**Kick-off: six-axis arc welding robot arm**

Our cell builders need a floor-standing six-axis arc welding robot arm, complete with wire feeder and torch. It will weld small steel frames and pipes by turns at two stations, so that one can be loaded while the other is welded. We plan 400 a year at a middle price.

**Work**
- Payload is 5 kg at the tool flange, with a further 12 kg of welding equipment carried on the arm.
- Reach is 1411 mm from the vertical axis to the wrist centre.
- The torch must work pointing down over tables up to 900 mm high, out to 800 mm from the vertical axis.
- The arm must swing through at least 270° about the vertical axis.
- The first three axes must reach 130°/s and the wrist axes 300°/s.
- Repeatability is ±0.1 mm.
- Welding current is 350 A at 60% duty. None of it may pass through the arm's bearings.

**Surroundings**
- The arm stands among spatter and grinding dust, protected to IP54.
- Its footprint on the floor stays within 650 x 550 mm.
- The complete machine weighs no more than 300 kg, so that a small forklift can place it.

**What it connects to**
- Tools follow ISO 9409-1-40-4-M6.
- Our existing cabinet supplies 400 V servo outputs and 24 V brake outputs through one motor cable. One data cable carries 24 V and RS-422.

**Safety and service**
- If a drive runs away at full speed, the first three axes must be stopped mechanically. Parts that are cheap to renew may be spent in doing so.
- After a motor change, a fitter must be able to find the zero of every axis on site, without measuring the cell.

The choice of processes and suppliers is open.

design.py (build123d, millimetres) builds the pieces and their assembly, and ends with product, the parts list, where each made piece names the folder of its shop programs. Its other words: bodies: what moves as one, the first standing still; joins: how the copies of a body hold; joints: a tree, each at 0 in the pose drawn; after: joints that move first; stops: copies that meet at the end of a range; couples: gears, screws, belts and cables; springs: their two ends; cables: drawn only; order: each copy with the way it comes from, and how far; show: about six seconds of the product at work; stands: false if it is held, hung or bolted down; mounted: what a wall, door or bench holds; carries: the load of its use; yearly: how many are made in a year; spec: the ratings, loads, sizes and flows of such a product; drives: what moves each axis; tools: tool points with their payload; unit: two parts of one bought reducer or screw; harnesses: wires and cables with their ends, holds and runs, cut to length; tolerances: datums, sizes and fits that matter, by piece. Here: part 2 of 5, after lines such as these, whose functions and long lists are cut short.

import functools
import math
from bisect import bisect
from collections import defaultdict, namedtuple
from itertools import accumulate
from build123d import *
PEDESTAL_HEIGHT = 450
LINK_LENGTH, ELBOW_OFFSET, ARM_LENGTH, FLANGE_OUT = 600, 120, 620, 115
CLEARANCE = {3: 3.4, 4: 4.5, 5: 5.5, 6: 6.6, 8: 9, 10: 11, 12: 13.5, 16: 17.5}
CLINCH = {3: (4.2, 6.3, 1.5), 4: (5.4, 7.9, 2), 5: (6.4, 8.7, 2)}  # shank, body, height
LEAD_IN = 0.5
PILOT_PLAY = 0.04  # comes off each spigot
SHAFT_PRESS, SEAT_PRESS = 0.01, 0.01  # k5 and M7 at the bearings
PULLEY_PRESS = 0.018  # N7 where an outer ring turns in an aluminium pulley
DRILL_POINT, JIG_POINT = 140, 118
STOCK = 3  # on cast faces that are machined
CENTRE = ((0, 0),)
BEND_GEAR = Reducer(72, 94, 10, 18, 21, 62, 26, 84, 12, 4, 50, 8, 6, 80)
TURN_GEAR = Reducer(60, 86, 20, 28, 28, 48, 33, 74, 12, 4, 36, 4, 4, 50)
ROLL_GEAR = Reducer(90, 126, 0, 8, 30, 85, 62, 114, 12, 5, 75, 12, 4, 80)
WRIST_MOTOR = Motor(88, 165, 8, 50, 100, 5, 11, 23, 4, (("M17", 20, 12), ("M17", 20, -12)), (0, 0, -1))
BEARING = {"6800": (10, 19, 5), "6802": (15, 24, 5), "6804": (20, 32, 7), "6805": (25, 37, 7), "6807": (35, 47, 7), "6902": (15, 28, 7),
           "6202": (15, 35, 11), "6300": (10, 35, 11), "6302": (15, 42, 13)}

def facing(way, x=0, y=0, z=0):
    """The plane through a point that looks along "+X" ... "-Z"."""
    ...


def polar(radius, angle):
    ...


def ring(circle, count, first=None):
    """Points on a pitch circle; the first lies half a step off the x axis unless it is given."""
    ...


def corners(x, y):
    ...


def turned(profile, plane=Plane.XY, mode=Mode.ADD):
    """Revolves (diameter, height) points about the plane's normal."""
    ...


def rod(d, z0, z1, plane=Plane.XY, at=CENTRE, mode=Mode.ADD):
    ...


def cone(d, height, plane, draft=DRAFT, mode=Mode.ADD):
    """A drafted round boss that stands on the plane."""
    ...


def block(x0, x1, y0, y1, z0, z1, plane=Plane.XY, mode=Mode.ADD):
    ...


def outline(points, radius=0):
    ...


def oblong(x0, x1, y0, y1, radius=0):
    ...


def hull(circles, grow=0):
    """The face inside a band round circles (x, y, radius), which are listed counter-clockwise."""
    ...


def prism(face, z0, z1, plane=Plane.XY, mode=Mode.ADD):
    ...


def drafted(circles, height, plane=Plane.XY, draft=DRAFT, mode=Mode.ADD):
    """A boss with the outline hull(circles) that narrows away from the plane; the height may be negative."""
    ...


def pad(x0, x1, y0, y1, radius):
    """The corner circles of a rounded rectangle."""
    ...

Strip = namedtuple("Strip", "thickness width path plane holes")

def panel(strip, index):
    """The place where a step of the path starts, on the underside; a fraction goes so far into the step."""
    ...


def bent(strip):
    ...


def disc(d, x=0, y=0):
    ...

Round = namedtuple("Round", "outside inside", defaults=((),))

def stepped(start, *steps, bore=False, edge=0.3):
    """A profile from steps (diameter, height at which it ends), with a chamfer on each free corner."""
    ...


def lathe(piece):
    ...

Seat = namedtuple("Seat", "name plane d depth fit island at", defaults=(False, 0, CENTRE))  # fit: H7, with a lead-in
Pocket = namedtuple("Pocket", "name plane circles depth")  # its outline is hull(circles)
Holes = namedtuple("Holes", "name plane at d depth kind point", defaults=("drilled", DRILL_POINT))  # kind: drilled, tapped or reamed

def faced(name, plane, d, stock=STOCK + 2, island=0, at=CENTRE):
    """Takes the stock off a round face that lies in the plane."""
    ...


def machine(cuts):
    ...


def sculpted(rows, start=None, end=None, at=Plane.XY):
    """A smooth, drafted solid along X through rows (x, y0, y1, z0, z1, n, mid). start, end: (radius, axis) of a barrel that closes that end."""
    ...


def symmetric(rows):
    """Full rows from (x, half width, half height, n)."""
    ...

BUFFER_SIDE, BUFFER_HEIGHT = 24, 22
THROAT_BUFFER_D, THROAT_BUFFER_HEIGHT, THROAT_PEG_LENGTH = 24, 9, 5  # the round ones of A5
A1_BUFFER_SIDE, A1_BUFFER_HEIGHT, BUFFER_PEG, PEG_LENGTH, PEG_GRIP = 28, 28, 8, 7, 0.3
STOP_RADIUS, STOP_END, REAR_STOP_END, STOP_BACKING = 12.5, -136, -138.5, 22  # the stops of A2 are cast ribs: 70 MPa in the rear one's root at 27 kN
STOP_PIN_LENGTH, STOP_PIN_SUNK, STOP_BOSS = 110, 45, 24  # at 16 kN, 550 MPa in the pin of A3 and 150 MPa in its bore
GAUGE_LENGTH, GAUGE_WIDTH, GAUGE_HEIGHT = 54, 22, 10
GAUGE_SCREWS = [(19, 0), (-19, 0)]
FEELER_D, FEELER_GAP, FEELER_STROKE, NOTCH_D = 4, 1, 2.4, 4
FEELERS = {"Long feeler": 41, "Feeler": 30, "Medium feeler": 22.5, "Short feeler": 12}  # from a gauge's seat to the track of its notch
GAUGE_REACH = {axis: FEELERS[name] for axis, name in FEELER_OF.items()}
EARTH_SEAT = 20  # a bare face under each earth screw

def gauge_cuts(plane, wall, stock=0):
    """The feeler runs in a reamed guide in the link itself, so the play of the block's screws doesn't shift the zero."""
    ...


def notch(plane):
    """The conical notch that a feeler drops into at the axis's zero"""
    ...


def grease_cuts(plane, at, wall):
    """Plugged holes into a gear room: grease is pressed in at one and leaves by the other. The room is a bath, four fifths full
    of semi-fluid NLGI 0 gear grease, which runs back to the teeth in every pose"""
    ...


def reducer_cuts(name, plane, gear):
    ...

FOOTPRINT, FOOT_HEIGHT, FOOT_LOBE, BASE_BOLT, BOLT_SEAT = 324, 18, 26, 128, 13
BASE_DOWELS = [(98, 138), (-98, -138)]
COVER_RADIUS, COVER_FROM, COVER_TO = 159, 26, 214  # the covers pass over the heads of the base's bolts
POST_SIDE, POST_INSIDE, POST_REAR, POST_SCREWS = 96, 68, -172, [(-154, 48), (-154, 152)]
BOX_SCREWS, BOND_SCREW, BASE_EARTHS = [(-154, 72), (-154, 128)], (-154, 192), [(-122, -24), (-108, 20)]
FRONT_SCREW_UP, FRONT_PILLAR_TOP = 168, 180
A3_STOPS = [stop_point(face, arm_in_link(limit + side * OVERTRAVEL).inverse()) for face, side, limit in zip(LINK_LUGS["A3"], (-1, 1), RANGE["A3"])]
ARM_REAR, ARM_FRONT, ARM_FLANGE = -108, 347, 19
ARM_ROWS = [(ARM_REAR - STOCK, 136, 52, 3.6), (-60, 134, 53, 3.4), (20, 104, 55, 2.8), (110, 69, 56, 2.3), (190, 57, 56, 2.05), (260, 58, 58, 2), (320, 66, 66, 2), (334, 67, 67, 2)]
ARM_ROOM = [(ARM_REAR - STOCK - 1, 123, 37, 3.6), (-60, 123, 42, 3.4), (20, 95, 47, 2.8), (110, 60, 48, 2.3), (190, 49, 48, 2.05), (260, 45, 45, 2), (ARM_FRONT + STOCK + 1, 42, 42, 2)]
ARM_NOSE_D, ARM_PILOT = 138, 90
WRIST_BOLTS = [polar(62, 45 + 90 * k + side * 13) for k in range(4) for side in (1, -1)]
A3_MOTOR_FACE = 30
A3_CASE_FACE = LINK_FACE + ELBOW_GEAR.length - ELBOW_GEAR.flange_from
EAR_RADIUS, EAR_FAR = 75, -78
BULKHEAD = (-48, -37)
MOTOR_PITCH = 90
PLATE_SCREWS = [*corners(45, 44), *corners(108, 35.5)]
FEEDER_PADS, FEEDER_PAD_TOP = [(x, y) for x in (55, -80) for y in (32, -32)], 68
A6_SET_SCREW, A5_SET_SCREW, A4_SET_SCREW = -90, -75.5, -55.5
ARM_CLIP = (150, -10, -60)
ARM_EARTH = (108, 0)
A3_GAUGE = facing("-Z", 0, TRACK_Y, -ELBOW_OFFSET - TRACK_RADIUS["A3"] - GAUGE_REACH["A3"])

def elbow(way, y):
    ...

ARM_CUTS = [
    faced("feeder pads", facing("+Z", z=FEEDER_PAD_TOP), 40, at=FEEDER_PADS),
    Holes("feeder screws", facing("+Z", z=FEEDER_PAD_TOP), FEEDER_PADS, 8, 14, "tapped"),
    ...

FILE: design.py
@functools.cache
def arm_skin():
    with BuildPart() as ear:
        prism(hull([(0, -ELBOW_OFFSET, EAR_RADIUS), (66, -22, 14), (-66, -22, 14)]), -40, 90, Plane.XZ)
        prism(outline([(EAR_FAR - 1, 0), (EAR_FAR + 3, -200), (A3_MOTOR_FACE + 2, -200), (A3_MOTOR_FACE + 6, 0)]), -150, 150, Plane.YZ, Mode.INTERSECT)
        fillet(ear.faces().sort_by(Axis.Y)[-1].edges(), 5)
    with BuildPart() as web:  # carries the stop pin
        prism(hull([(40, -ELBOW_OFFSET, 30), (*A3_STOPS[1], STOP_BOSS), (A3_STOPS[1][0] + 14, 0, 14), (40, -2, 14)]), 10, 90, Plane.XZ)
        prism(outline([(EAR_FAR - 1, 0), (EAR_FAR + 3, -200), (EAR_FAR + 52, -200), (EAR_FAR + 56, 0), (EAR_FAR + 24, 14)]), 0, 150, Plane.YZ, Mode.INTERSECT)
    with BuildPart() as rib:  # the other stop
        prism(hull([(*A3_STOPS[0], STOP_RADIUS), (A3_STOPS[0][0], -8, STOP_RADIUS + 2)]), 90, 140, Plane.XZ)
        prism(outline([(-133.5, 5), (-131.5, -95), (-101, -95), (-99, 5)]), -150, 0, Plane.YZ, Mode.INTERSECT)
    with BuildPart() as skin:
        add(sculpted(symmetric(ARM_ROWS)))
        turned([(0, -ARM_FLANGE - 5), (126, -ARM_FLANGE - 5), (ARM_NOSE_D, 1 - ARM_FLANGE), (ARM_NOSE_D, STOCK), (0, STOCK)], facing("+X", ARM_FRONT))
        add(ear.part)
        add(web.part)
        add(rib.part)
        drafted(pad(-28, 28, -32, 11, 5), 18, A3_GAUGE.offset(-16))
        for x, y in FEEDER_PADS:
            cone(32, FEEDER_PAD_TOP + STOCK - 40, facing("+Z", x, y, 40), 6)
        x, y, z = ARM_CLIP
        drafted([(x - 4, y, 14), (x + 22, y, 14)], z - 2 + 44, facing("+Z", z=-44), 8)
        cone(EARTH_SEAT, 10, facing("-Z", *ARM_EARTH, z + 8), 8)
    return skin.part


@functools.cache
def arm_room():
    with BuildPart() as room:
        add(sculpted(symmetric(ARM_ROOM)))
        for side in (1, -1):
            prism(hull([(side * 61, -62, 8), (side * 61, -30, 8), (side * 36, -42, 8)][::side]), -22, 68, Plane.XZ)
        block(*BULKHEAD, -140, 140, -60, 60, mode=Mode.SUBTRACT)
        rod(28, BULKHEAD[0] - 1, BULKHEAD[1] + 1, Plane.YZ)
        rod(56, BULKHEAD[0] - 1, BULKHEAD[1] + 1, Plane.YZ, [(68, 0), (-68, 0)])
    return room.part


@functools.cache
def arm_pockets():
    """The four pockets for the wrist's screws."""
    with BuildPart() as pockets:
        turned([(108, -ARM_FLANGE), (108, -58), (124, -76), (150, -76), (150, -ARM_FLANGE)], facing("+X", ARM_FRONT))
        block(0, ARM_FRONT, -14, 14, -80, 80, mode=Mode.SUBTRACT)
        block(0, ARM_FRONT, -80, 80, -14, 14, mode=Mode.SUBTRACT)
    return pockets.part


def elbow_room():
    """The rooms of the A3 reducer and its oil"""
    with BuildPart() as room:
        turned([(0, EAR_FAR - 4), (131, EAR_FAR - 4), (129, A3_CASE_FACE - STOCK), (104, A3_CASE_FACE - STOCK),
                (102, -16), (118, -13), (120, 8), (112, 12), (42, 12),
                (40, A3_MOTOR_FACE + 8), (0, A3_MOTOR_FACE + 8)], elbow("+Y", 0))
    return room.part


def arm_casting():
    with BuildPart() as casting:
        add(arm_skin())
        for room in (arm_room(), elbow_room(), arm_pockets()):
            add(room, mode=Mode.SUBTRACT)
    return casting.part


def make_arm():
    with BuildPart() as part:
        add(arm_casting())
        machine(ARM_CUTS)
    return part.part


# ---------------------------------------------------------------- wrist fork
FORK_REAR, FORK_SPIGOT, FORK_SPIGOT_LENGTH = -186, 52, 8.5
# The thrust of the middle shaft's gear goes from its bearing's outer ring through a support ring, DIN 988, into the floor of the A4 reducer's recess
SUPPORT_RING, END_PLAY = (30, 42, 2.5), 0.03
FORK_ROWS = [(FORK_REAR - 2, 63, 63, 2), (-160, 63, 63, 2.1), (-130, 62, 58, 2.5), (-85, 61, 46, 3.8), (-52, 60, 42, 5), (45, 60, 45, 6)]
CHEEK_NEAR, CHEEK_FAR, BELT_FACE = 46, -38, -47
CHEEK_SCREWS = [polar(BEND_GEAR.hub_circle / 2, 45 + 90 * k + side * 14) for k in range(4) for side in (1, -1)]
FITTED_SCREWS = CHEEK_SCREWS[::4]  # two of the eight have a ground shoulder in reamed holes, and centre the reducer
PLAIN_SCREWS = [at for at in CHEEK_SCREWS if at not in FITTED_SCREWS]
CHEEK_SCREW_SEAT, FORK_CORE = 53, 29
HOLDER_PAD = facing("+Y", -132, 64)  # for a hose holder
A5_CROSS, A6_CROSS = -154.5, -99.5  # the cross shafts: each belt has 1 mm of slack without its idler
MITRE_BACK, MITRE_SHIM = 25, 0.5  # from a mitre gear's apex to its bearing; the shim between them is picked to set the mesh
ROLL_RECESS = FORK_REAR - A5_CROSS + MITRE_BACK + BEARING["6302"][2] + SUPPORT_RING[2] + END_PLAY
SLEEVE_D, SLEEVE_SCREWS = 35, [(0, 23), (0, -23)]
COVER_SCREWS = [(x, side * 33.5) for x in (-165, -110, -55, 5) for side in (1, -1)]
THROAT = [(-73, 0), (-76, 9), (-137, 70)]  # on a crushed buffer, the swivel's nose lies parallel to it
THROAT_BUFFERS = [Plane((-99, 0, side * 32), x_dir=(0, 1, 0), z_dir=(1, 0, side)) for side in (1, -1)]
Scallop = namedtuple("Scallop", "outward x y z radius width lean")  # in both edges of a cheek; x, y, z: its floor, on the cheek's inner side
CHEEK_SCALLOPS = [Scallop("+Y", -46, CHEEK_NEAR - STOCK, 35, 80, 20, -18),  # the waist, which clears the gauge of A6 over the buffer's stroke
                  Scallop("-Y", -68, CHEEK_FAR, 32, 25, 10, 58)]  # clears the swivel's nose
BEARING_STOP = facing("-Z", A6_CROSS - MITRE_BACK - BEARING["6300"][2] - 2.05, 0, -53)  # a screw behind the inner shaft's bearing takes the gears' thrust
# Each side belt runs over an idler on an eccentric bush: from 0.6 mm slack to 0.8 mm tight
IDLERS, IDLER_THROW = {"A5": (-68, 10.3), "A6": (-42, 8.5)}, 3
A5_GAUGE_RADIUS = 52
A5_GAUGE = facing("-Y", 0, BELT_FACE, -A5_GAUGE_RADIUS)
ROLL_SCREWS = [(y, z) for y, z in ring(ROLL_GEAR.circle, ROLL_GEAR.count) if y > BELT_FACE]
FORK_CUTS = [
    Pocket("belt face", facing("-Y", y=BELT_FACE - 8), pad(-235, 90, -70, 55, 41), 8),
    Seat("cross shaft bores", facing("-Y", y=BELT_FACE), SLEEVE_D, -BELT_FACE - 4, True, at=[(A5_CROSS, 0), (A6_CROSS, 0)]),
    Seat("bend axis bore", facing("-Y", y=BELT_FACE), SLEEVE_D, CHEEK_FAR - BELT_FACE + 2, True),
    Holes("sleeve screws", facing("-Y", y=BELT_FACE), [(x, z) for x in (A5_CROSS, A6_CROSS, 0) for _, z in SLEEVE_SCREWS], 4, 10, "tapped"),
    Holes("cover screws", facing("-Y", y=BELT_FACE), COVER_SCREWS, 4, 10, "tapped"),
    Holes("idler screws", facing("-Y", y=BELT_FACE), [(x + IDLER_THROW, z) for x, z in IDLERS.values()], 4, 11, "tapped"),
    Seat("stop counterbore", BEARING_STOP.offset(9), 8, 9),
    Holes("stop clearance", BEARING_STOP, CENTRE, CLEARANCE[4], 22),
    Holes("bearing stop", BEARING_STOP, CENTRE, 4, 41, "tapped"),
    *[Pocket("cheek pocket", facing("+Y", y=61), [(*at, 7) for at in pair], 61 - CHEEK_SCREW_SEAT) for pair in zip(CHEEK_SCREWS[::2], CHEEK_SCREWS[1::2])],
    Holes("cheek screws", facing("+Y", y=CHEEK_SCREW_SEAT), PLAIN_SCREWS, CLEARANCE[6], 11),
    Holes("fitted screws", facing("+Y", y=CHEEK_SCREW_SEAT), FITTED_SCREWS, 6, 11, "reamed"),
    Pocket("holder pad", HOLDER_PAD.offset(4), pad(-14, 14, -34, 34, 11), 4),
    Holes("holder screws", HOLDER_PAD, [(0, -15), (0, 15)], 6, 12, "tapped"),
    Pocket("inside of the cheek", facing("+Z", z=47), pad(-46, 62, 20, CHEEK_NEAR, 11), 94),
    *gauge_cuts(A5_GAUGE, 11),
    *grease_cuts(facing("-Z", A5_CROSS, 0, -60.5), [(0, 9), (0, -9)], 26), *grease_cuts(facing("-Z", -120, 0, -52), [(0, 8), (0, -8)], 34),
    Pocket("top pad", facing("+Z", -134, 0, 63), pad(-12, 12, -16, 16, 5), 8),
    faced("spigot end", facing("-X", FORK_REAR - FORK_SPIGOT_LENGTH), 66),
    faced("rear face", facing("-X", FORK_REAR), 134, FORK_SPIGOT_LENGTH, FORK_SPIGOT - PILOT_PLAY),
    Seat("middle shaft bearing", facing("-X", FORK_REAR - FORK_SPIGOT_LENGTH), BEARING["6302"][1] - SEAT_PRESS, A5_CROSS - MITRE_BACK - FORK_REAR + FORK_SPIGOT_LENGTH, True),
    Seat("inner shaft bearing", facing("-X", A5_CROSS - MITRE_BACK), BEARING["6300"][1] - SEAT_PRESS, A6_CROSS - A5_CROSS, True),
    Holes("roll screws", facing("-X", FORK_REAR), ROLL_SCREWS, ROLL_GEAR.screw, 13, "tapped"),
    *[Holes("throat buffer", plane.offset(1), CENTRE, BUFFER_PEG, THROAT_PEG_LENGTH + 2, point=JIG_POINT) for plane in THROAT_BUFFERS],
    Seat("gear room", facing("-X", A6_CROSS - MITRE_BACK), 33, MITRE_BACK + 2)]


@functools.cache
def fork_skin():
    with BuildPart() as gap:
        prism(outline([(60, 70), *THROAT[::-1], *[(x, -z) for x, z in THROAT[1:]], (60, -70)]), -60, 60, Plane.XZ)
        for way in (1, -1):
            slot = lambda grow, z: facing("+Z", z=z) * hull(pad(-112, 90, CHEEK_FAR, CHEEK_NEAR + 1, 26), grow)
            loft([facing("+Z") * oblong(-200, 200, -99, 99) - slot(0, 0), facing("+Z", z=way * 70) * oblong(-200, 200, -99, 99) - slot(1.5, way * 70)], mode=Mode.SUBTRACT)
            drafted(pad(-34, 70, CHEEK_NEAR - 2.5, 70, 4), way * 70, mode=Mode.SUBTRACT)
    with BuildPart() as holder:
        drafted([(0, -15, 10), (0, 15, 10)], 14, HOLDER_PAD.offset(-11), 14)
        prism(outline([(-12, -30), (1.5, -30), (2.5, 0), (1.5, 30), (-12, 30)]), -12, 12, facing("+X", *HOLDER_PAD.origin), Mode.INTERSECT)
    with BuildPart() as casting:
        add(sculpted(symmetric(FORK_ROWS), end=(45, "y")))
        drafted(pad(-31, 31, BELT_FACE - 6, CHEEK_FAR + 4, 4), -A5_GAUGE_RADIUS + 9, facing("+Z", z=-20))  # carries the gauge
        add(holder.part)
        add(gap.part, mode=Mode.SUBTRACT)
        for outward, x, y, z, radius, width, lean in CHEEK_SCALLOPS:
            for side in (1, -1):
                cone(2 * radius, width, facing(outward, x, y, side * (z + radius)), lean, Mode.SUBTRACT)
        prism(outline([(BELT_FACE - 3, 0), (BELT_FACE - 1, 70), (-80, 70), (-80, -70), (BELT_FACE - 1, -70)]), -200, 60, Plane.YZ, Mode.SUBTRACT)
        turned([(0, 0), (66, 0), (57, FORK_SPIGOT_LENGTH + 2), (0, FORK_SPIGOT_LENGTH + 2)], facing("-X", FORK_REAR))
    return casting.part


def fork_room():
    """The cored bores, and the grease rooms round both pairs of mitre gears"""
    with BuildPart() as room:
        turned([(0, -200), (FORK_CORE, -200), (FORK_CORE, -167), (72, -167), (80, -163), (80, -146), (72, -142), (FORK_CORE, -142),
                (FORK_CORE, -121), (44, -121), (50, -118), (50, -112), (22, -85), (0, -85)], facing("+X"))
        block(-200, 0, -60, 3 - MITRE_BACK, -60, 60, mode=Mode.SUBTRACT)
        rod(FORK_CORE - 2, -2, 52, Plane.XZ, [(A5_CROSS, 0), (A6_CROSS, 0)])
    return room.part


def make_fork():
    with BuildPart() as part:
        add(fork_skin())
        machine(FORK_CUTS)
        add(fork_room(), mode=Mode.SUBTRACT, clean=False)
    return part.part


# ---------------------------------------------------------------- swivel housing
SWIVEL_D, SWIVEL_FAR, NOSE_D = 98, -35, 88
SWIVEL_SEAL = (SLEEVE_D, BEARING["6807"][1], 4.5)  # shuts the gear room, and keeps the support bearing in its seat
SUPPORT_DEPTH = SWIVEL_SEAL[2] + BEARING["6807"][2]
A5_CASE_FACE = CHEEK_NEAR - BEND_GEAR.length + BEND_GEAR.flange_from
FLANGE_THICK = 13
A6_CASE_FACE = FLANGE_OUT - FLANGE_THICK - TURN_GEAR.length + TURN_GEAR.flange_from
A6_BEARING_AT, RETAINER_D, RETAINER_THICK, COLLAR_D, COLLAR_LENGTH = 34, 56, 3, 21, 12
A6_INPUT_FACE, A6_BEARINGS_END = A6_CASE_FACE - TURN_GEAR.flange_from, A6_BEARING_AT + 2 * BEARING["6202"][2]
A6_NOTCH_AT = A6_BEARINGS_END + 7
A6_GAUGE = Plane((A6_NOTCH_AT, COLLAR_D / 2 + GAUGE_REACH["A6"], 0), x_dir=(0, 0, -1), z_dir=(0, 1, 0))
SWIVEL_CUTS = [
    faced("A5 reducer face", facing("+Y", y=A5_CASE_FACE), SWIVEL_D + 2, 10),
    *reducer_cuts("A5", facing("+Y", y=A5_CASE_FACE), BEND_GEAR),
    Seat("gear room", facing("+Y", y=A5_CASE_FACE - BEND_GEAR.flange_from - 1), 44, 60),
    *gauge_cuts(A6_GAUGE, 19, 11),
    *[cut for angle in (0, 35) for cut in grease_cuts(Plane(Rot(0, angle, 0) * facing("-Z", z=1 - SWIVEL_D / 2).location), CENTRE, 28)],
    Pocket("far face", facing("-Y", y=SWIVEL_FAR - 9), [(0, 0, 51), (60, -22, 14), (60, 22, 14)], 9),
    notch(facing("-Y", A5_GAUGE_RADIUS, SWIVEL_FAR)),
    Seat("support bearing", facing("-Y", y=SWIVEL_FAR), BEARING["6807"][1] - SEAT_PRESS, SUPPORT_DEPTH, True),
    faced("A6 reducer face", facing("+X", A6_CASE_FACE), NOSE_D + 4),
    *reducer_cuts("A6", facing("+X", A6_CASE_FACE), TURN_GEAR),
    Seat("retainer", facing("+X", A6_INPUT_FACE - 1), RETAINER_D + 1, RETAINER_THICK - 1),
    Seat("input bearings", facing("+X", A6_INPUT_FACE - RETAINER_THICK), BEARING["6202"][1] - SEAT_PRESS, A6_INPUT_FACE - RETAINER_THICK - A6_BEARING_AT, True),
    Seat("gear passage", facing("+X", A6_BEARING_AT), 33, A6_BEARING_AT - 10)]


def swivel_skin():
    with BuildPart() as casting:
        rod(SWIVEL_D, -60, 60, facing("+Y"))
        with BuildSketch() as nose:
            with BuildLine():
                Spline((20, 30), (42, 37), (62, 42), (80, NOSE_D / 2), tangents=[(1, 0.33), (1, 0.05)])
                Polyline((80, NOSE_D / 2), (A6_CASE_FACE + 2, NOSE_D / 2), (A6_CASE_FACE + 2, 0), (20, 0), (20, 30))
            make_face()
        revolve(nose.sketch, Axis.X)
        fillet(casting.edges(Select.NEW), 8)
        block(-60, 120, SWIVEL_FAR - 2, A5_CASE_FACE + 2, -60, 60, mode=Mode.INTERSECT)
        revolve(nose.sketch, Axis.X)
    return casting.part


def make_swivel_housing():
    with BuildPart() as part:
        add(swivel_skin())
        machine(SWIVEL_CUTS)
    return part.part


# ---------------------------------------------------------------- pedestal
Plate = namedtuple("Plate", "face thickness holes cuts", defaults=((), ()))  # holes: (diameter, points), cut with the outline


def flat_piece(plate):
    with BuildPart() as part:
        prism(plate.face, 0, plate.thickness)
        for d, points in plate.holes:
            rod(d, 0, plate.thickness, at=points, mode=Mode.SUBTRACT)
        machine(plate.cuts)
    return part.part


def round_piece(piece, cuts=()):
    with BuildPart() as part:
        lathe(piece)
        machine(cuts)
    return part.part


FLOOR_THICK, TOP_THICK = 20, 15.8  # the top is ground flat from 16 after welding
ANCHORS = [(x, y) for x in (-246, 246) for y in (-190, 0, 190)]
PEDESTAL_SCREWS = corners(174, 172)
PEDESTAL_DOWELS, PULL_DOWEL = [(-90, -155), (90, 155)], (20.02, 36)  # m6: tight in the floor plate (N7), sliding in the foot (F7)
TIGHT_DOWELS, SLIDING_DOWELS = (Holes("dowel holes", facing("+Z", z=FLOOR_THICK), PEDESTAL_DOWELS, d, FLOOR_THICK + 1, "reamed") for d in (19.98, 20.04))
FLOOR_PLATE = Plate(outline([(290, -215), (290, 215), (262, 243), (-262, 243), (-290, 215), (-290, -215), (-262, -243), (262, -243)], 6), FLOOR_THICK,
                    [(18, ANCHORS)], [Holes("pedestal screws", facing("+Z", z=FLOOR_THICK), PEDESTAL_SCREWS, 16, FLOOR_THICK + 5, "tapped"), TIGHT_DOWELS])
PEDESTAL_FOOT = Plate(oblong(-196, 196, -194, 194, 14), FLOOR_THICK, [(18, PEDESTAL_SCREWS), (60, CENTRE)], [SLIDING_DOWELS])
PEDESTAL_TOP = Plate(oblong(-158, 158, -158, 158, 26), TOP_THICK, [(60, CENTRE)],
                     [Holes("base bolts", facing("+Z", z=TOP_THICK), corners(BASE_BOLT, BASE_BOLT), 12, TOP_THICK + 4, "tapped"),
                      Holes("dowels", facing("+Z", z=TOP_THICK), BASE_DOWELS, 10, TOP_THICK + 1, "reamed")])
TUBE_SIDE, TUBE_WALL, TUBE_CORNER = 240, 8, 20
TUBE_LENGTH = PEDESTAL_HEIGHT - 2 * FLOOR_THICK - TOP_THICK


def make_floor_plate():
    return flat_piece(FLOOR_PLATE)


def make_pedestal_foot():
    return flat_piece(PEDESTAL_FOOT)


def make_pedestal_top():
    return flat_piece(PEDESTAL_TOP)


def make_pedestal_tube():
    with BuildPart() as part:
        with BuildSketch():
            RectangleRounded(TUBE_SIDE, TUBE_SIDE, TUBE_CORNER)
            RectangleRounded(TUBE_SIDE - 2 * TUBE_WALL, TUBE_SIDE - 2 * TUBE_WALL, TUBE_CORNER - TUBE_WALL, mode=Mode.SUBTRACT)
        extrude(amount=TUBE_LENGTH)
    return part.part


# ---------------------------------------------------------------- base cover and connector box
COVER_THICK, BOX_THICK, BEND_RADIUS = 1, 2, 3
LID_GASKET_THICK, LID_SQUEEZE = 2, 0.3
BOX_FAR, BOX_NEAR = -POST_SIDE, POST_SIDE + BOX_THICK
LID_INSIDE = BOX_NEAR + LID_GASKET_THICK - LID_SQUEEZE
LID_OUTSIDE = LID_INSIDE + BOX_THICK
COVER_END, COVER_LAP, COVER_SPACER, BOX_TOP = -164, 5, 4.5, 170


def cover_half(side, radius, seat):
    """From its tab on the box round to the front pillar, where the two halves lap. side: 1 near, -1 far."""
    wrap = 180 - math.degrees(math.asin((seat + BEND_RADIUS + COVER_THICK) / (radius + BEND_RADIUS + COVER_THICK)))
    tab, edge = polar(radius + BEND_RADIUS + COVER_THICK, wrap)[0] - COVER_END, COVER_TO if side > 0 else COVER_FROM
    across = lambda z: side * (edge - z)
    holes = [(0, disc(7.5, x - COVER_END, across(z))) for x, z in POST_SCREWS] + [(0, disc(12, x - COVER_END, across(z))) for x, z in BOX_SCREWS if side < 0]
    corner = oblong(-1, tab - 5, *sorted((across(BOX_TOP), across(COVER_TO + 1))))
    return Strip(COVER_THICK, COVER_TO - COVER_FROM, [tab, (wrap - 90, BEND_RADIUS), (-wrap - COVER_LAP, radius)],
                 facing("+Y" if side > 0 else "-Y", COVER_END, side * seat, edge), [*holes, (0, corner), (2 + wrap / (wrap + COVER_LAP), disc(7.5, 0, across(FRONT_SCREW_UP)))])


BASE_COVER, FAR_COVER = cover_half(1, COVER_RADIUS + COVER_THICK, LID_OUTSIDE), cover_half(-1, COVER_RADIUS, POST_SIDE + BOX_THICK)

# The box is the IP54 enclosure of all that is bare: shell, wall and front are welded tight, the lid and the sockets lie on gaskets,
# and the cables leave by a gland. The drum holds only sheathed cables and the sealed reducer, and is drained.
Socket = namedtuple("Socket", "panel at opening screw screws")  # on a panel of the shell
BOX_SOCKETS = {"Motor socket": Socket(2, (40, 66), oblong(-17, 17, -43, 43, 3), 4, corners(16, 52)),
               "Blanking hood": Socket(2, (66, 171), oblong(-9, 9, -9, 9, 3), 3, [(0, -15), (0, 15)])}
BOX_ROOF, BOX_FRONT_AT = 163, -178
BOX_SHELL = Strip(BOX_THICK, BOX_NEAR - BOX_FAR, [18, (25, BEND_RADIUS), 82, (-90, BEND_RADIUS), 114, (-70, BEND_RADIUS), 74, (-45, BEND_RADIUS), 92],
                  Plane((-174, BOX_NEAR, BOX_ROOF), x_dir=(-1, 0, 0), z_dir=(0, 0, 1)),
                  [(s.panel, Pos(*s.at) * face) for s in BOX_SOCKETS.values() for face in (s.opening, *[disc(CLINCH[s.screw][0], *at) for at in s.screws])])
SOCKETS = {name: panel(BOX_SHELL, s.panel) * Pos(*s.at, BOX_THICK) for name, s in BOX_SOCKETS.items()}
MOTOR_SOCKET, BOX_FLOOR = SOCKETS["Motor socket"], panel(BOX_SHELL, 8).position.Z
GLAND_AT, GLAND_THREAD, FRONT_TAB = (28, 78), 50, 33
TAB_END = BOX_FRONT_AT + BEND_RADIUS + FRONT_TAB

BOX_FRONT = Strip(BOX_THICK, BOX_ROOF - BOX_FLOOR, [FRONT_TAB, (-90, BEND_RADIUS), 2 * POST_SIDE - BEND_RADIUS], Plane((TAB_END, POST_SIDE, BOX_FLOOR), x_dir=(-1, 0, 0), z_dir=(0, 1, 0)),
                  [*[(0, disc(CLEARANCE[6], TAB_END - x, z - BOX_FLOOR)) for x, z in POST_SCREWS + BOX_SCREWS],
                   (2, disc(GLAND_THREAD + 0.4, POST_SIDE - BEND_RADIUS - GLAND_AT[0], GLAND_AT[1] - BOX_FLOOR))])
BOX_OUTLINE = outline([(-136, 28), (-136, BOX_TOP), (-192, BOX_TOP), (-278, 210), (-333, 92), (-273, 28)], 5)
BOX_PILLARS, PILLAR_D, PILLAR_LENGTH = [(-268, 182), (-306, 94), (-262, 52)], 10, LID_INSIDE - BOX_FAR
BOX_EARTH = (-244, 164)
DATA_SOCKETS, DATA_SOCKET_SCREWS = [(-238, 152), (-262, 104)], corners(11, 11)
BOARD_AT, BOARD_SIZE, BOARD_THICK, BOARD_HOLES, STANDOFF = (-234, 104), (100, 84), 1.6, corners(45, 37), 8
DATA_NETS, PROBE_NETS = ("+24V", "GND", "TX_P", "TX_N", "RX_P", "RX_N"), ("GND", "PROBE_A", "PROBE_B")
BOX_HOLES = [(CLEARANCE[6], POST_SCREWS), (CLEARANCE[5], BOX_PILLARS)]
BOX_WALL = Plate(BOX_OUTLINE, BOX_THICK, [*BOX_HOLES, (CLEARANCE[6], BOX_SCREWS), (CLINCH[5][0], [BOX_EARTH]), (4.2, [(BOARD_AT[0] + x, BOARD_AT[1] + y) for x, y in BOARD_HOLES])])
BOX_LID = Plate(BOX_OUTLINE, BOX_THICK, [*BOX_HOLES, (12, BOX_SCREWS), (20.4, DATA_SOCKETS), (CLINCH[3][0], [(x + u, y + v) for x, y in DATA_SOCKETS for u, v in DATA_SOCKET_SCREWS])])
LID_OPENING = outline([(-184, 42), (-184, 158), (-195, 158), (-271, 193), (-316, 93), (-265, 42)], 3)
LID_GASKET = Plate(BOX_OUTLINE - LID_OPENING, LID_GASKET_THICK, [(CLEARANCE[6], POST_SCREWS), (12, BOX_SCREWS)])
PILLAR_CUTS = [Holes("ends", plane, CENTRE, 5, 12, "tapped") for plane in (facing("-Z"), facing("+Z", z=PILLAR_LENGTH))]


def sheet_piece(strip):
    with BuildPart() as part:
        bent(strip)
    return part.part


def make_base_cover():
    """Each half comes off sideways with three screws out, and bares the cable loop, the buffers and the oil plugs of A1."""
    return sheet_piece(BASE_COVER)


def make_far_cover():
    return sheet_piece(FAR_COVER)


def make_box_front():
    return sheet_piece(BOX_FRONT)


def make_lid_gasket():
    return flat_piece(LID_GASKET)


def make_box_shell():
    return sheet_piece(BOX_SHELL)


def make_box_wall():
    return flat_piece(BOX_WALL)


def make_box_lid():
    return flat_piece(BOX_LID)


def make_box_pillar():
    with BuildPart() as part:
        rod(PILLAR_D, 0, PILLAR_LENGTH)
        machine(PILLAR_CUTS)
    return part.part


def resolver_nets(axis):
    """Four twisted pairs: excitation, sine, cosine, and the motor's thermal protector."""
    return "EXC_P", "EXC_N", f"{axis}_SIN", "VMID", f"{axis}_COS", "VMID", f"{axis}_TEMP", "GND"


def make_converter_board():
    x, y = BOARD_SIZE[0] / 2, BOARD_SIZE[1] / 2
    return flat_piece(Plate(oblong(-x, x, -y, y), BOARD_THICK, [(3.2, BOARD_HOLES)]))


# ---------------------------------------------------------------- buffers and zeroing gauges
PEG_EDGE, BUFFER_ROOF = 1, 4
# A spring lifts each feeler clear. The probe, screwed in for the cap, presses it on to the next link and reads its drop into the notch.
Stud = namedtuple("Stud", "d length relief_d relief")  # a thread under z = 0, with its relief
GAUGE_STUD, CAP_STUD = Stud(12, 9.5, 9.8, 3), Stud(8, 6, 6, 2)
CARTRIDGE_HEIGHT, CAP_HEIGHT, SPRING_ROOM, SPRING_ROOF = 10, 4, 7.8, -2
CARTRIDGE = Round(stepped(-GAUGE_STUD.length, (GAUGE_STUD.d, 0), (16, CARTRIDGE_HEIGHT), edge=0.8))
CARTRIDGE_TOP = facing("+Z", z=CARTRIDGE_HEIGHT)
CARTRIDGE_CUTS = [Seat("spring room", facing("-Z", z=-GAUGE_STUD.length), SPRING_ROOM, GAUGE_STUD.length + SPRING_ROOF),
                  Holes("probe thread", CARTRIDGE_TOP, CENTRE, CAP_STUD.d, CAP_STUD.length + 1.5, "tapped"),
                  Holes("feeler hole", CARTRIDGE_TOP, CENTRE, CLEARANCE[FEELER_D], CARTRIDGE_HEIGHT - SPRING_ROOF + 1),
                  *[Pocket("spanner flat", CARTRIDGE_TOP, [(x, side * 10.5, 3.5) for x in (-7, 7)], 5) for side in (1, -1)]]
GAUGE_CAP = Round(stepped(-CAP_STUD.length, (CAP_STUD.d, 0), (20, CAP_HEIGHT), edge=0.8))
GAUGE_CAP_CUTS = [Pocket("slot", facing("+Z", z=CAP_HEIGHT), [(-12, 0, 1.25), (12, 0, 1.25)], 1.5)]
GAUGE_BLOCK = Plate(hull(pad(-GAUGE_LENGTH / 2, GAUGE_LENGTH / 2, -GAUGE_WIDTH / 2, GAUGE_WIDTH / 2, 4)), GAUGE_HEIGHT, cuts=[
    Holes("screws", facing("+Z", z=GAUGE_HEIGHT), GAUGE_SCREWS, CLEARANCE[4], GAUGE_HEIGHT + 1),
    Holes("cartridge", facing("+Z", z=GAUGE_HEIGHT), CENTRE, GAUGE_STUD.d, GAUGE_HEIGHT + 3.5, "tapped")])
FEELER_PLAY, FEELER_TIP, FEELER_TOP = 0.03, 0.5, GAUGE_HEIGHT + 2
E_CLIP = (3.2, 7, 0.6)  # DIN 6799
GAUGE_SPRING = {"wire": 0.4, "outer": 5.6, "active_coils": 4, "free_length": 10, "fitted_length": GAUGE_HEIGHT + SPRING_ROOF - E_CLIP[2]}
Groove = namedtuple("Groove", "d start end")
FEELER_GROOVE = Groove(E_CLIP[0], GAUGE_SPRING["fitted_length"] - 0.05, GAUGE_HEIGHT + SPRING_ROOF)


def grooved(*grooves):
    for d, start, end in grooves:
        turned([(d, start), (d + 4, start), (d + 4, end), (d, end)], mode=Mode.SUBTRACT)


def peg_and_cells(peg, height, cell, at):
    lathe(Round(stepped(-peg, (BUFFER_PEG + PEG_GRIP, 2), edge=PEG_EDGE)))
    for x, y in at:
        cone(cell, peg + height - BUFFER_ROOF, facing("+Z", x, y, -peg), 0.6, Mode.SUBTRACT)


def buffer_piece(side, height, corner, pitch, cell):
    """Nine cells, cored from the seat, keep its walls even"""
    with BuildPart() as part:
        drafted(pad(-side / 2, side / 2, -side / 2, side / 2, corner), height, draft=0.6)
        fillet(part.faces().sort_by(Axis.Z)[-1].edges(), corner / 2)
        peg_and_cells(PEG_LENGTH, height, cell, [(i * pitch, j * pitch) for i in (-1, 0, 1) for j in (-1, 0, 1)])
    return part.part


def make_buffer():
    """A crash element, which is renewed after a hit."""
    return buffer_piece(BUFFER_SIDE, BUFFER_HEIGHT, 6, 7, 3.2)


def make_a1_buffer():
    return buffer_piece(A1_BUFFER_SIDE, A1_BUFFER_HEIGHT, 3, 7.5, 3.6)


def make_throat_buffer():
    """The crash element of A5. Seven cells, cored from the seat, keep its walls even"""
    with BuildPart() as part:
        cone(THROAT_BUFFER_D, THROAT_BUFFER_HEIGHT, Plane.XY, 0.6)
        fillet(part.faces().sort_by(Axis.Z)[-1].edges(), 1.5)
        peg_and_cells(THROAT_PEG_LENGTH, THROAT_BUFFER_HEIGHT, 3.2, [*CENTRE, *ring(14, 6)])
    return part.part


def studded(piece, stud, cuts):
    with BuildPart() as part:
        lathe(piece)
        grooved(Groove(stud.relief_d, -stud.relief, 0))
        machine(cuts)
    return part.part


def make_gauge_cartridge():
    return studded(CARTRIDGE, GAUGE_STUD, CARTRIDGE_CUTS)


def make_gauge_cap():
    return studded(GAUGE_CAP, CAP_STUD, GAUGE_CAP_CUTS)


def feeler_piece(name):
    """Drawn from the gauge's seat, lifted."""
    d, tip = FEELER_D - FEELER_PLAY, FEELER_GAP - FEELERS[name]
    with BuildPart() as part:
        lathe(Round([(FEELER_TIP, tip), (d, tip + (d - FEELER_TIP) / 2), (d, FEELER_TOP - 0.3), (d - 0.6, FEELER_TOP)]))
        grooved(FEELER_GROOVE)
    return part.part


def make_long_feeler():
    return feeler_piece("Long feeler")


def make_feeler():
    return feeler_piece("Feeler")


def make_medium_feeler():
    return feeler_piece("Medium feeler")


def make_short_feeler():
    return feeler_piece("Short feeler")


def make_gauge_spring():
    with BuildPart() as part:
        rod(GAUGE_SPRING["outer"], 0, GAUGE_SPRING["fitted_length"])
        rod(GAUGE_SPRING["outer"] - 2 * GAUGE_SPRING["wire"], 0, GAUGE_SPRING["fitted_length"], mode=Mode.SUBTRACT)
    return part.part


def make_gauge_block():
    return flat_piece(GAUGE_BLOCK)


# ---------------------------------------------------------------- wrist drive
PLATE_THICK = 12
WRIST_MOTOR_FACE = ARM_REAR - PLATE_THICK
WRIST_MOTOR_AT = {"A4": -MOTOR_PITCH, "A5": MOTOR_PITCH, "A6": 0}
# Each outer motor sits on a slide, whose neck carries the pulley in a bearing next to the belt. It goes in 6 mm nearer the middle,
# with 12 mm of slack in the belt, and a screw in the plate's edge draws it out.
BELT_AT = {"A4": A4_SET_SCREW, "A5": A5_SET_SCREW}
SLIDE_IN, SLIDE_OUT, SLIDE_THICK, SLIDE_NECK, SLIDE_SCREWS = 6, 2, 8, 50, corners(10, 52)
PLATE_HALF, PLATE_TOP = 136, facing("+Z", z=PLATE_THICK)
PLATE_OUTLINE = [(way * x, way * y, r) for way in (1, -1) for x, y, r in ((100, -49, 10), (PLATE_HALF - 20, -26, 20), (PLATE_HALF - 20, 26, 20), (100, 49, 10))]
MOTOR_PLATE = Plate(hull(PLATE_OUTLINE), PLATE_THICK, cuts=[
    Seat("motor pilot", PLATE_TOP, WRIST_MOTOR.pilot, PLATE_THICK + 0.5, True),
    *[Pocket("slide slot", PLATE_TOP, [(side * (MOTOR_PITCH + x), 0, SLIDE_NECK / 2) for x in (-SLIDE_IN, SLIDE_OUT)], PLATE_THICK + 0.5) for side in (1, -1)],
    Seat("counterbores", PLATE_TOP, 10, 5.5, at=PLATE_SCREWS),
    Holes("plate screws", PLATE_TOP, PLATE_SCREWS, CLEARANCE[5], PLATE_THICK + 0.5),
    Holes("motor screws", PLATE_TOP, ring(WRIST_MOTOR.circle, 4) + [(WRIST_MOTOR_AT[axis] + x, y) for axis in BELT_AT for x, y in SLIDE_SCREWS], 5, PLATE_THICK + 2, "tapped"),
    *[Holes("tension screw", facing(way, side * PLATE_HALF, 0, PLATE_THICK / 2), CENTRE, CLEARANCE[6], 21) for way, side in (("+X", 1), ("-X", -1))]])
SLIDE_OUTLINE, SLIDE_BLANK = [(way * x, way * y, 7) for way in (1, -1) for x, y in ((37, -37), (52, -16), (52, 16), (37, 37))], 124


def slide_blank(axis):
    """Drawn from the motor's face."""
    _, seat, width = BEARING["6805"]
    end = BELT_AT[axis] - 7.5 - WRIST_MOTOR_FACE + SLIDE_THICK
    return Round(stepped(0, (SLIDE_BLANK, SLIDE_THICK), (SLIDE_NECK - 0.2, end), edge=0.2), stepped(0, (WRIST_MOTOR.pilot, 3.5), (32, end - width), (seat - SEAT_PRESS, end), bore=True))


def slide_cuts(axis):
    middle, outward = SLIDE_THICK + PLATE_THICK / 2, "+Y" if WRIST_MOTOR_AT[axis] > 0 else "-Y"
    return [Holes("motor screws", facing("-Z"), ring(WRIST_MOTOR.circle, 4), 5, SLIDE_THICK + 2, "tapped"),
            *[Pocket("screw slot", facing("-Z"), [(x, y + shift, CLEARANCE[5] / 2) for shift in (-SLIDE_IN, SLIDE_IN)], SLIDE_THICK + 0.5) for y, x in SLIDE_SCREWS],
            Holes("tension screw", facing(outward, z=middle).offset(SLIDE_NECK / 2), CENTRE, 6, 12, "tapped"),
            Holes("key hole", facing("+X", SLIDE_NECK / 2, 0, middle), CENTRE, 6, 11)]


# Every gear and pulley is driven by a parallel key, and kept in place by a set screw on a flat opposite.
Key = namedtuple("Key", "side length sunk keyway")  # DIN 6885 A; depths in the shaft and in the hub
THIN_KEY, MOTOR_KEY = Key(2, 8, 1.2, 0.9), Key(WRIST_MOTOR.key, 10, 2, 1.8)  # the thin one suits the tubes' 2 mm walls, the other the coupling's one keyway
FLAT_DEPTH = 0.5
Shaft = namedtuple("Shaft", "d bore start end flats keys grooves end_screw hexagon", defaults=((), False, 0))  # flats: (from, to); keys: (middle, key)
MITRE_FRONT, MITRE_KEY, MITRE_SCREW = 13, 19, 21
SLEEVE_END = 3 - BELT_FACE
PULLEY_LENGTH, BELT_WIDTH, BELT_THICK = 14, 9, 1.7
A5_BELT_PLANE = SLEEVE_END + PULLEY_LENGTH + 1
# Guide rings at mid-span, which run in the drawn bore of the next tube, tie the three long shafts together: they whirl at 11900 rpm,
# and A6 needs 6008. A second ring on the inner shaft keeps the fork's grease out of the tube.
GUIDE_AT, GREASE_RING_AT, GUIDE_WIDTH, GUIDE_WALL, GUIDE_PLAY = 190, 420, 8, 1, 0.25  # the play covers the scatter of a drawn bore
HEXAGON, HEXAGON_PLAY = 8, 0.08  # the bend shaft slips into its reducer


def guide_groove(bore, at):
    return Groove(bore - 2 * GUIDE_WALL, at, at + GUIDE_WIDTH + 0.2)


def cross_shaft(pulley_at):
    end = pulley_at + PULLEY_LENGTH - 1
    return Shaft(15, 0, MITRE_FRONT, end, [(MITRE_FRONT, MITRE_BACK - 1), (pulley_at + 2, end)], [(MITRE_KEY, THIN_KEY), (pulley_at + 7, THIN_KEY)], end_screw=True)


OUTER_SHAFT = Shaft(20, 16, -62, 400, [(-62, -49), (360, 400)], [(A4_SET_SCREW, THIN_KEY)])
MIDDLE_END, INNER_END = ARM_LENGTH + A5_CROSS - MITRE_FRONT, ARM_LENGTH + A6_CROSS - MITRE_FRONT
MIDDLE_SHAFT = Shaft(15, 11, -82, MIDDLE_END, [(-82, -69), (MIDDLE_END - 11, MIDDLE_END)],
                     [(A5_SET_SCREW, THIN_KEY), (MIDDLE_END + MITRE_FRONT - MITRE_KEY, THIN_KEY)], [guide_groove(OUTER_SHAFT.bore, GUIDE_AT - 2 * GUIDE_WIDTH)])
INNER_SHAFT = Shaft(10, 0, -96, INNER_END, [(-96, -84), (INNER_END - 11, INNER_END)],
                    [(A6_SET_SCREW, MOTOR_KEY), (INNER_END + MITRE_FRONT - MITRE_KEY, THIN_KEY)], [guide_groove(MIDDLE_SHAFT.bore, at) for at in (GUIDE_AT, GREASE_RING_AT)])
HOLLOW_SHAFT = Shaft(15, 11, MITRE_FRONT, SLEEVE_END + 9.5, [(MITRE_FRONT, MITRE_BACK - 1), (SLEEVE_END + 1, SLEEVE_END + 9.5)], [(MITRE_KEY, THIN_KEY), (SLEEVE_END + 4.4, THIN_KEY)])
CROSS_SHAFT, SHORT_CROSS_SHAFT = cross_shaft(A5_BELT_PLANE), cross_shaft(SLEEVE_END)
BEND_SHAFT = Shaft(10, 0, -35, A5_BELT_PLANE + PULLEY_LENGTH, [(A5_BELT_PLANE + 2, A5_BELT_PLANE + PULLEY_LENGTH)], [(A5_BELT_PLANE + 7, THIN_KEY)], hexagon=12)
PULLEY_FLANGE = Plate(disc(35), 1, [(4.2, CENTRE)])
SPACER = Round(stepped(SLEEVE_END, (18, A5_BELT_PLANE)), stepped(SLEEVE_END, (15.1, A5_BELT_PLANE), bore=True))
_, SLEEVE_SEAT, SLEEVE_BEARING = BEARING["6902"]  # under both belts, 370 N: 27000 h at a mean 1000 rpm
SLEEVE_NOSE = -SWIVEL_FAR - SUPPORT_DEPTH  # on the bend axis it carries the swivel's support bearing
SLEEVE = Round(stepped(SLEEVE_NOSE, (SLEEVE_D, -BELT_FACE), (54, SLEEVE_END), edge=LEAD_IN),
               stepped(SLEEVE_NOSE, (SLEEVE_SEAT - SEAT_PRESS, MITRE_BACK + SLEEVE_BEARING), (25, SLEEVE_END - SLEEVE_BEARING), (SLEEVE_SEAT - SEAT_PRESS, SLEEVE_END), bore=True))
SLEEVE_GROOVE, SLEEVE_CORD = Groove(32.6, 39.6, 41.6), 1.5
SLEEVE_CUTS = [Holes("screws", facing("+Z", z=SLEEVE_END), SLEEVE_SCREWS, CLEARANCE[4], 4),
               *[Pocket("flat", facing("+Z", side * 29, 0, SLEEVE_END), [(0, -24, 9), (0, 24, 9)], 3.5) for side in (1, -1)]]
RETAINER_END = A6_INPUT_FACE - 0.15  # clear of the reducer's case at the scatter of both bearings; the gear's shim takes it up
RETAINER = Round(stepped(A6_BEARINGS_END, (34.9, A6_INPUT_FACE - RETAINER_THICK + 0.3), (RETAINER_D, RETAINER_END), edge=0.2),
                 stepped(A6_BEARINGS_END, (30, A6_INPUT_FACE - 0.8), (TURN_GEAR.hub + 2, RETAINER_END), bore=True, edge=0.2))
RETAINER_CUTS = [Holes("feeler hole", facing("+X", 17.5, 0, A6_NOTCH_AT), CENTRE, 5.5, 5)]
NOTCH_COLLAR = Round(stepped(A6_BEARINGS_END, (COLLAR_D, A6_BEARINGS_END + COLLAR_LENGTH)), stepped(A6_BEARINGS_END, (15, A6_BEARINGS_END + COLLAR_LENGTH), bore=True))
NOTCH_COLLAR_CUTS = [notch(facing("+X", COLLAR_D / 2, 0, A6_NOTCH_AT))]
IDLER_TEETH, IDLER_BORE, IDLER_HUB, IDLER_WIDTH, BUSH_FOOT, BUSH_LENGTH = 18, 12, 15, 10, 5, 16.4
IDLER_BUSH = Round(stepped(0, (IDLER_HUB, BUSH_FOOT), (IDLER_BORE + 2 * SHAFT_PRESS, BUSH_LENGTH)))
IDLER_BUSH_CUTS = [Holes("screw", facing("-Z"), [(IDLER_THROW, 0)], 4.2, BUSH_LENGTH + 0.5),
                   *[Pocket("spanner flat", facing("-Z", y=side * 10), [(-6, 0, 3.5), (6, 0, 3.5)], BUSH_FOOT - 1) for side in (1, -1)]]

# HTD 5M pulleys: teeth, turned blank, toothed stretch, place of the set screw, key
BELT_PITCH, GROOVE_RADIUS, GROOVE_DEPTH, TIP_RADIUS = 5, 1.65, 2.2, 0.45
Pulley = namedtuple("Pulley", "teeth blank toothed screw_at key", defaults=(THIN_KEY,))
HUB_GAP = 4  # between a motor's face and the hub on its shaft


def pulley_d(teeth):
    return round(teeth * BELT_PITCH / math.pi - 1.14, 1)


def groove_arcs(teeth, inset=0):
    """Tip, root and tip of the groove on the x axis, each as start, middle and end; inset: for the middle of a cutter."""
    root_at, tip_at = pulley_d(teeth) / 2 - GROOVE_DEPTH + GROOVE_RADIUS, pulley_d(teeth) / 2 - TIP_RADIUS
    angle = math.degrees(math.acos((root_at ** 2 + tip_at ** 2 - (GROOVE_RADIUS + TIP_RADIUS) ** 2) / (2 * root_at * tip_at)))
    centre = Vector(polar(tip_at, angle))
    out, inward = centre.normalized(), (Vector(root_at, 0) - centre).normalized()
    tip = [centre + way.normalized() * (TIP_RADIUS + inset) for way in (out, out + inward, inward)]
    other = [Vector(p.X, -p.Y) for p in tip[::-1]]
    return [tip, [tip[-1], Vector(root_at - GROOVE_RADIUS + inset, 0), other[0]], other]


def motor_pulley(axis):
    end, (journal, _, width) = BELT_AT[axis] + 5.5 - WRIST_MOTOR_FACE + SLIDE_THICK - HUB_GAP, BEARING["6805"]
    outside = stepped(0, (journal - 3, end - 13 - width), (journal + SHAFT_PRESS, end - 13), (28, end - 12), (48, end - 11), (pulley_d(28), end))
    return Pulley(28, Round(outside, stepped(0, (WRIST_MOTOR.shaft, max(20, end - 44)), (17, end), bore=True)), (end - 11, end), 10, MOTOR_KEY)


def wrist_pulley(teeth, bore, boss):
    return Pulley(teeth, Round(stepped(0, (boss, 1), (round(pulley_d(teeth) + 4.5), 2), (pulley_d(teeth), 13)), stepped(0, (bore, 13), bore=True)), (2, 13), 7.5)


A4_MOTOR_PULLEY, A5_MOTOR_PULLEY = motor_pulley("A4"), motor_pulley("A5")
A4_PULLEY = Pulley(28, Round(stepped(0, (23.6, 1), (48, 2), (pulley_d(28), 13), (34, 20)), stepped(0, (20, 15), (24 - PULLEY_PRESS, 20), bore=True)), (2, 13), 7.5)
A5_PULLEY, CROSS_PULLEY, BEND_PULLEY = wrist_pulley(28, 15, 17.8), wrist_pulley(20, 15, 19), wrist_pulley(20, 10, 12.8)
HUB_PULLEY = Pulley(20, Round(stepped(0, (19, 1), (35, 2), (pulley_d(20), 13), (25, 15)), stepped(0, (15, 10), (19 - PULLEY_PRESS, 15), bore=True)), (2, 13), 6)
COUPLING = Round(stepped(0, (24, 32)), [*stepped(0, (WRIST_MOTOR.shaft, 19.6), bore=True)[:-1], *stepped(20, (INNER_SHAFT.d, 32), bore=True)[1:]])
COUPLING_SCREW = A6_SET_SCREW - WRIST_MOTOR_FACE - HUB_GAP


def set_screw_cuts(blank, z):
    radius = next(d for d, height in blank.outside if height > z) / 2
    return [Holes("set screw", facing("+X", radius, 0, z), CENTRE, 4, radius - 2, "tapped")]


def first_bore(blank):
    return blank.inside[1][0]


def keyway(key, bore, end):
    block(-bore / 2 - key.keyway, 0, -key.side / 2, key.side / 2, 0, end, mode=Mode.SUBTRACT)


def key_outline(key):
    return [(0, side * (key.length - key.side) / 2, key.side / 2) for side in (-1, 1)]


def key_seats(d, keys):
    return [Pocket("key seat", facing("-X", -d / 2 - 0.1, 0, z), key_outline(key), key.sunk + 0.1) for z, key in keys]


def end_screw_cuts(shaft):
    return [Holes("flange screw", facing("+Z", z=shaft.end), CENTRE, 4, 8, "tapped")] * shaft.end_screw


def shaft_blank(shaft):
    return Round(stepped(shaft.start, (shaft.d + SHAFT_PRESS, shaft.end), edge=1.2 if shaft.hexagon else 0.3), [(shaft.bore, shaft.start), (shaft.bore, shaft.end)] if shaft.bore else ())


def shaft_piece(shaft):
    with BuildPart() as part:
        lathe(shaft_blank(shaft))
        grooved(*shaft.grooves)
        for start, end in shaft.flats:
            block(shaft.d / 2 - FLAT_DEPTH, shaft.d, -shaft.d, shaft.d, start, end, mode=Mode.SUBTRACT)
        if shaft.hexagon:
            prism(disc(shaft.d + 1) - hexagon(HEXAGON - HEXAGON_PLAY), shaft.start, shaft.start + shaft.hexagon, mode=Mode.SUBTRACT)
        machine(key_seats(shaft.d, shaft.keys) + end_screw_cuts(shaft))
    return part.part


def pulley_piece(pulley):
    arcs = groove_arcs(pulley.teeth)
    first, end = arcs[0][0], arcs[-1][-1]
    groove = Face(Wire([*[Edge.make_three_point_arc(*arc) for arc in arcs], *Wire.make_polygon([end, end * 1.1, first * 1.1, first], close=False).edges()]))
    with BuildPart() as part:
        lathe(pulley.blank)
        with BuildSketch(Plane.XY.offset(pulley.toothed[0])):
            with PolarLocations(0, pulley.teeth):
                add(groove)
        extrude(amount=pulley.toothed[1] - pulley.toothed[0], dir=(0, 0, 1), mode=Mode.SUBTRACT)
        if pulley.screw_at:
            machine(set_screw_cuts(pulley.blank, pulley.screw_at))
            keyway(pulley.key, first_bore(pulley.blank), pulley.blank.outside[-1][1])
    return part.part


def slide_piece(axis):
    with BuildPart() as part:
        lathe(slide_blank(axis))
        prism(hull(SLIDE_OUTLINE), 0, 100, mode=Mode.INTERSECT)
        machine(slide_cuts(axis))
    return part.part


def make_a4_motor_slide():
    return slide_piece("A4")


def make_a5_motor_slide():
    return slide_piece("A5")


def make_motor_plate():
    return flat_piece(MOTOR_PLATE)


def make_outer_shaft():
    return shaft_piece(OUTER_SHAFT)


def make_middle_shaft():
    return shaft_piece(MIDDLE_SHAFT)


def make_inner_shaft():
    return shaft_piece(INNER_SHAFT)


def make_hollow_shaft():
    return shaft_piece(HOLLOW_SHAFT)


def make_cross_shaft():
    return shaft_piece(CROSS_SHAFT)


def make_short_cross_shaft():
    return shaft_piece(SHORT_CROSS_SHAFT)


def make_pulley_flange():
    """Goes on after the belt."""
    return flat_piece(PULLEY_FLANGE)


def make_notch_collar():
    return round_piece(NOTCH_COLLAR, NOTCH_COLLAR_CUTS)


def make_bend_shaft():
    return shaft_piece(BEND_SHAFT)


def make_spacer():
    return round_piece(SPACER)


def make_bearing_sleeve():
    with BuildPart() as part:
        lathe(SLEEVE)
        grooved(SLEEVE_GROOVE)
        machine(SLEEVE_CUTS)
    return part.part


def make_bearing_retainer():
    """Lies between the bearings of the A6 input and the reducer's case, and takes the gears' thrust."""
    return round_piece(RETAINER, RETAINER_CUTS)


def make_idler_bush():
    return round_piece(IDLER_BUSH, IDLER_BUSH_CUTS)


def make_a4_motor_pulley():
    return pulley_piece(A4_MOTOR_PULLEY)


def make_a5_motor_pulley():
    return pulley_piece(A5_MOTOR_PULLEY)


def make_a4_pulley():
    return pulley_piece(A4_PULLEY)


def make_a5_pulley():
    return pulley_piece(A5_PULLEY)


def make_cross_pulley():
    return pulley_piece(CROSS_PULLEY)


def make_bend_pulley():
    return pulley_piece(BEND_PULLEY)


def make_hub_pulley():
    return pulley_piece(HUB_PULLEY)


def make_coupling():
    with BuildPart() as part:
        lathe(COUPLING)
        keyway(MOTOR_KEY, WRIST_MOTOR.shaft, COUPLING.outside[-1][1])
        machine(set_screw_cuts(COUPLING, COUPLING_SCREW))
    return part.part


# ---------------------------------------------------------------- roll housing, belt cover and flange
ROLL_FRONT, ROLL_RING_THICK = 59, 8
ROLL_OUTPUT_FACE = ARM_LENGTH + FORK_REAR - ARM_FRONT
ROLL_CASE_FACE, ROLL_WALL, ROLL_BORE, ROLL_SEAL = ROLL_OUTPUT_FACE - ROLL_GEAR.length, 12, 100, (95, 105, 5)
ROLL_HOUSING = Round([*stepped(-5, (ARM_PILOT - PILOT_PLAY, 0), (ARM_NOSE_D, 9), edge=1)[:-1], (128, ROLL_FRONT - 1), (126, ROLL_FRONT)],
                     stepped(-5, (84, ROLL_CASE_FACE - ROLL_WALL), (62, ROLL_CASE_FACE), (ROLL_GEAR.hub, ROLL_CASE_FACE + 2.5), (ROLL_BORE, ROLL_FRONT), bore=True, edge=LEAD_IN))
A4_GAUGE = Plane((ROLL_SEAL[0] / 2 + GAUGE_REACH["A4"], 0, 32), x_dir=(0, -1, 0), z_dir=(1, 0, 0))
RING_SCREWS, SPLINE_SCREWS = ring(ROLL_GEAR.circle, ROLL_GEAR.count), ring(ROLL_GEAR.hub_circle, ROLL_GEAR.hub_count)
ROLL_CUTS = [Holes("wrist screws", facing("-Z"), WRIST_BOLTS, 6, 13, "tapped"),
             Holes("reducer screws", facing("-Z", z=ROLL_CASE_FACE - ROLL_WALL), SPLINE_SCREWS, CLEARANCE[ROLL_GEAR.hub_screw], ROLL_WALL + 0.5),
             Holes("ring screws", facing("+Z", z=ROLL_FRONT), RING_SCREWS, 5, 13, "tapped"), *gauge_cuts(A4_GAUGE, 11, 9)]
ROLL_RING = Round(stepped(-3, (ROLL_BORE - 0.15, 0), (127, ROLL_RING_THICK), edge=LEAD_IN),
                  stepped(-3, (ROLL_SEAL[0] + 1, ROLL_RING_THICK - ROLL_SEAL[2]), (ROLL_SEAL[1], ROLL_RING_THICK), bore=True))
ROLL_RING_CUTS = [Holes("screws", facing("+Z", z=ROLL_RING_THICK), RING_SCREWS, CLEARANCE[5], ROLL_RING_THICK + 0.5)]
A4_NOTCH_AT = ROLL_OUTPUT_FACE - A4_GAUGE.origin.Z
ROLL_SLEEVE = Round(stepped(ROLL_GEAR.flange_to, (ROLL_SEAL[0], A4_NOTCH_AT + 4), edge=LEAD_IN), stepped(ROLL_GEAR.flange_to, (ROLL_GEAR.body - 0.04, A4_NOTCH_AT + 4), bore=True))
ROLL_SLEEVE_CUTS = [notch(facing("+X", ROLL_SEAL[0] / 2, 0, A4_NOTCH_AT))]
BELT_COVER_OUTLINE = [(-168, -25, 14), (1, 0, 39), (-168, 25, 14)]
BELT_ROOM = [(-165, -17, 11), (0, 0, 28), (-165, 17, 11)]
GASKET_THICK, BELT_COVER_HEIGHT, BELT_COVER_ROOF, BELT_COVER_EDGE, COVER_SCREW_SEAT = 1, 38.5, 4, 5, 16
BELT_COVER_PARTING = -2
# A milled relief keeps the wall clear of the A5 belt with its idler at the tight end; it runs out a third of the way to each pulley
BELT_CLEAR, RELIEF_DEPTH = 1, 32
TIGHT_IDLER = (IDLERS["A5"][0] + IDLER_THROW, -IDLERS["A5"][1] - IDLER_THROW, pulley_d(IDLER_TEETH) / 2 + BELT_THICK + BELT_CLEAR)
IDLER_RELIEF = [TIGHT_IDLER, *[tuple(a + (b - a) / 3 for a, b in zip(TIGHT_IDLER, (x, 0, pulley_d(CROSS_PULLEY.teeth) / 2 + BELT_THICK + BELT_CLEAR))) for x in (0, A5_CROSS)]]
BELT_COVER_CUTS = [Pocket("joint face", facing("-Z", z=-STOCK - 2), pad(-200, 60, -50, 50, 10), STOCK + 2),
                   Pocket("idler relief", facing("-Z"), IDLER_RELIEF, RELIEF_DEPTH),
                   Holes("screws", facing("-Z"), COVER_SCREWS, CLEARANCE[4], COVER_SCREW_SEAT + 1),
                   *[Pocket("screw notch", facing("+Z", z=BELT_COVER_HEIGHT), [(x, y, 4.2), (x, 1.2 * y, 4.2)], BELT_COVER_HEIGHT - COVER_SCREW_SEAT) for x, y in COVER_SCREWS]]
GASKET = Plate(Face(hull(BELT_COVER_OUTLINE).outer_wire(), [hull(BELT_ROOM).outer_wire()]), GASKET_THICK, [(CLEARANCE[4], COVER_SCREWS)])
FLANGE_SEAL, SEAL_RING_D, SEAL_RING_HEIGHT, SEAL_RING_SEAT = (50, 60, 5), 79, 11, 4
SEAL_RING = Round(stepped(0, (TURN_GEAR.flange, SEAL_RING_SEAT), (SEAL_RING_D, SEAL_RING_HEIGHT), edge=LEAD_IN),
                  stepped(0, (53, SEAL_RING_HEIGHT - FLANGE_SEAL[2]), (FLANGE_SEAL[1], SEAL_RING_HEIGHT), bore=True, edge=LEAD_IN))
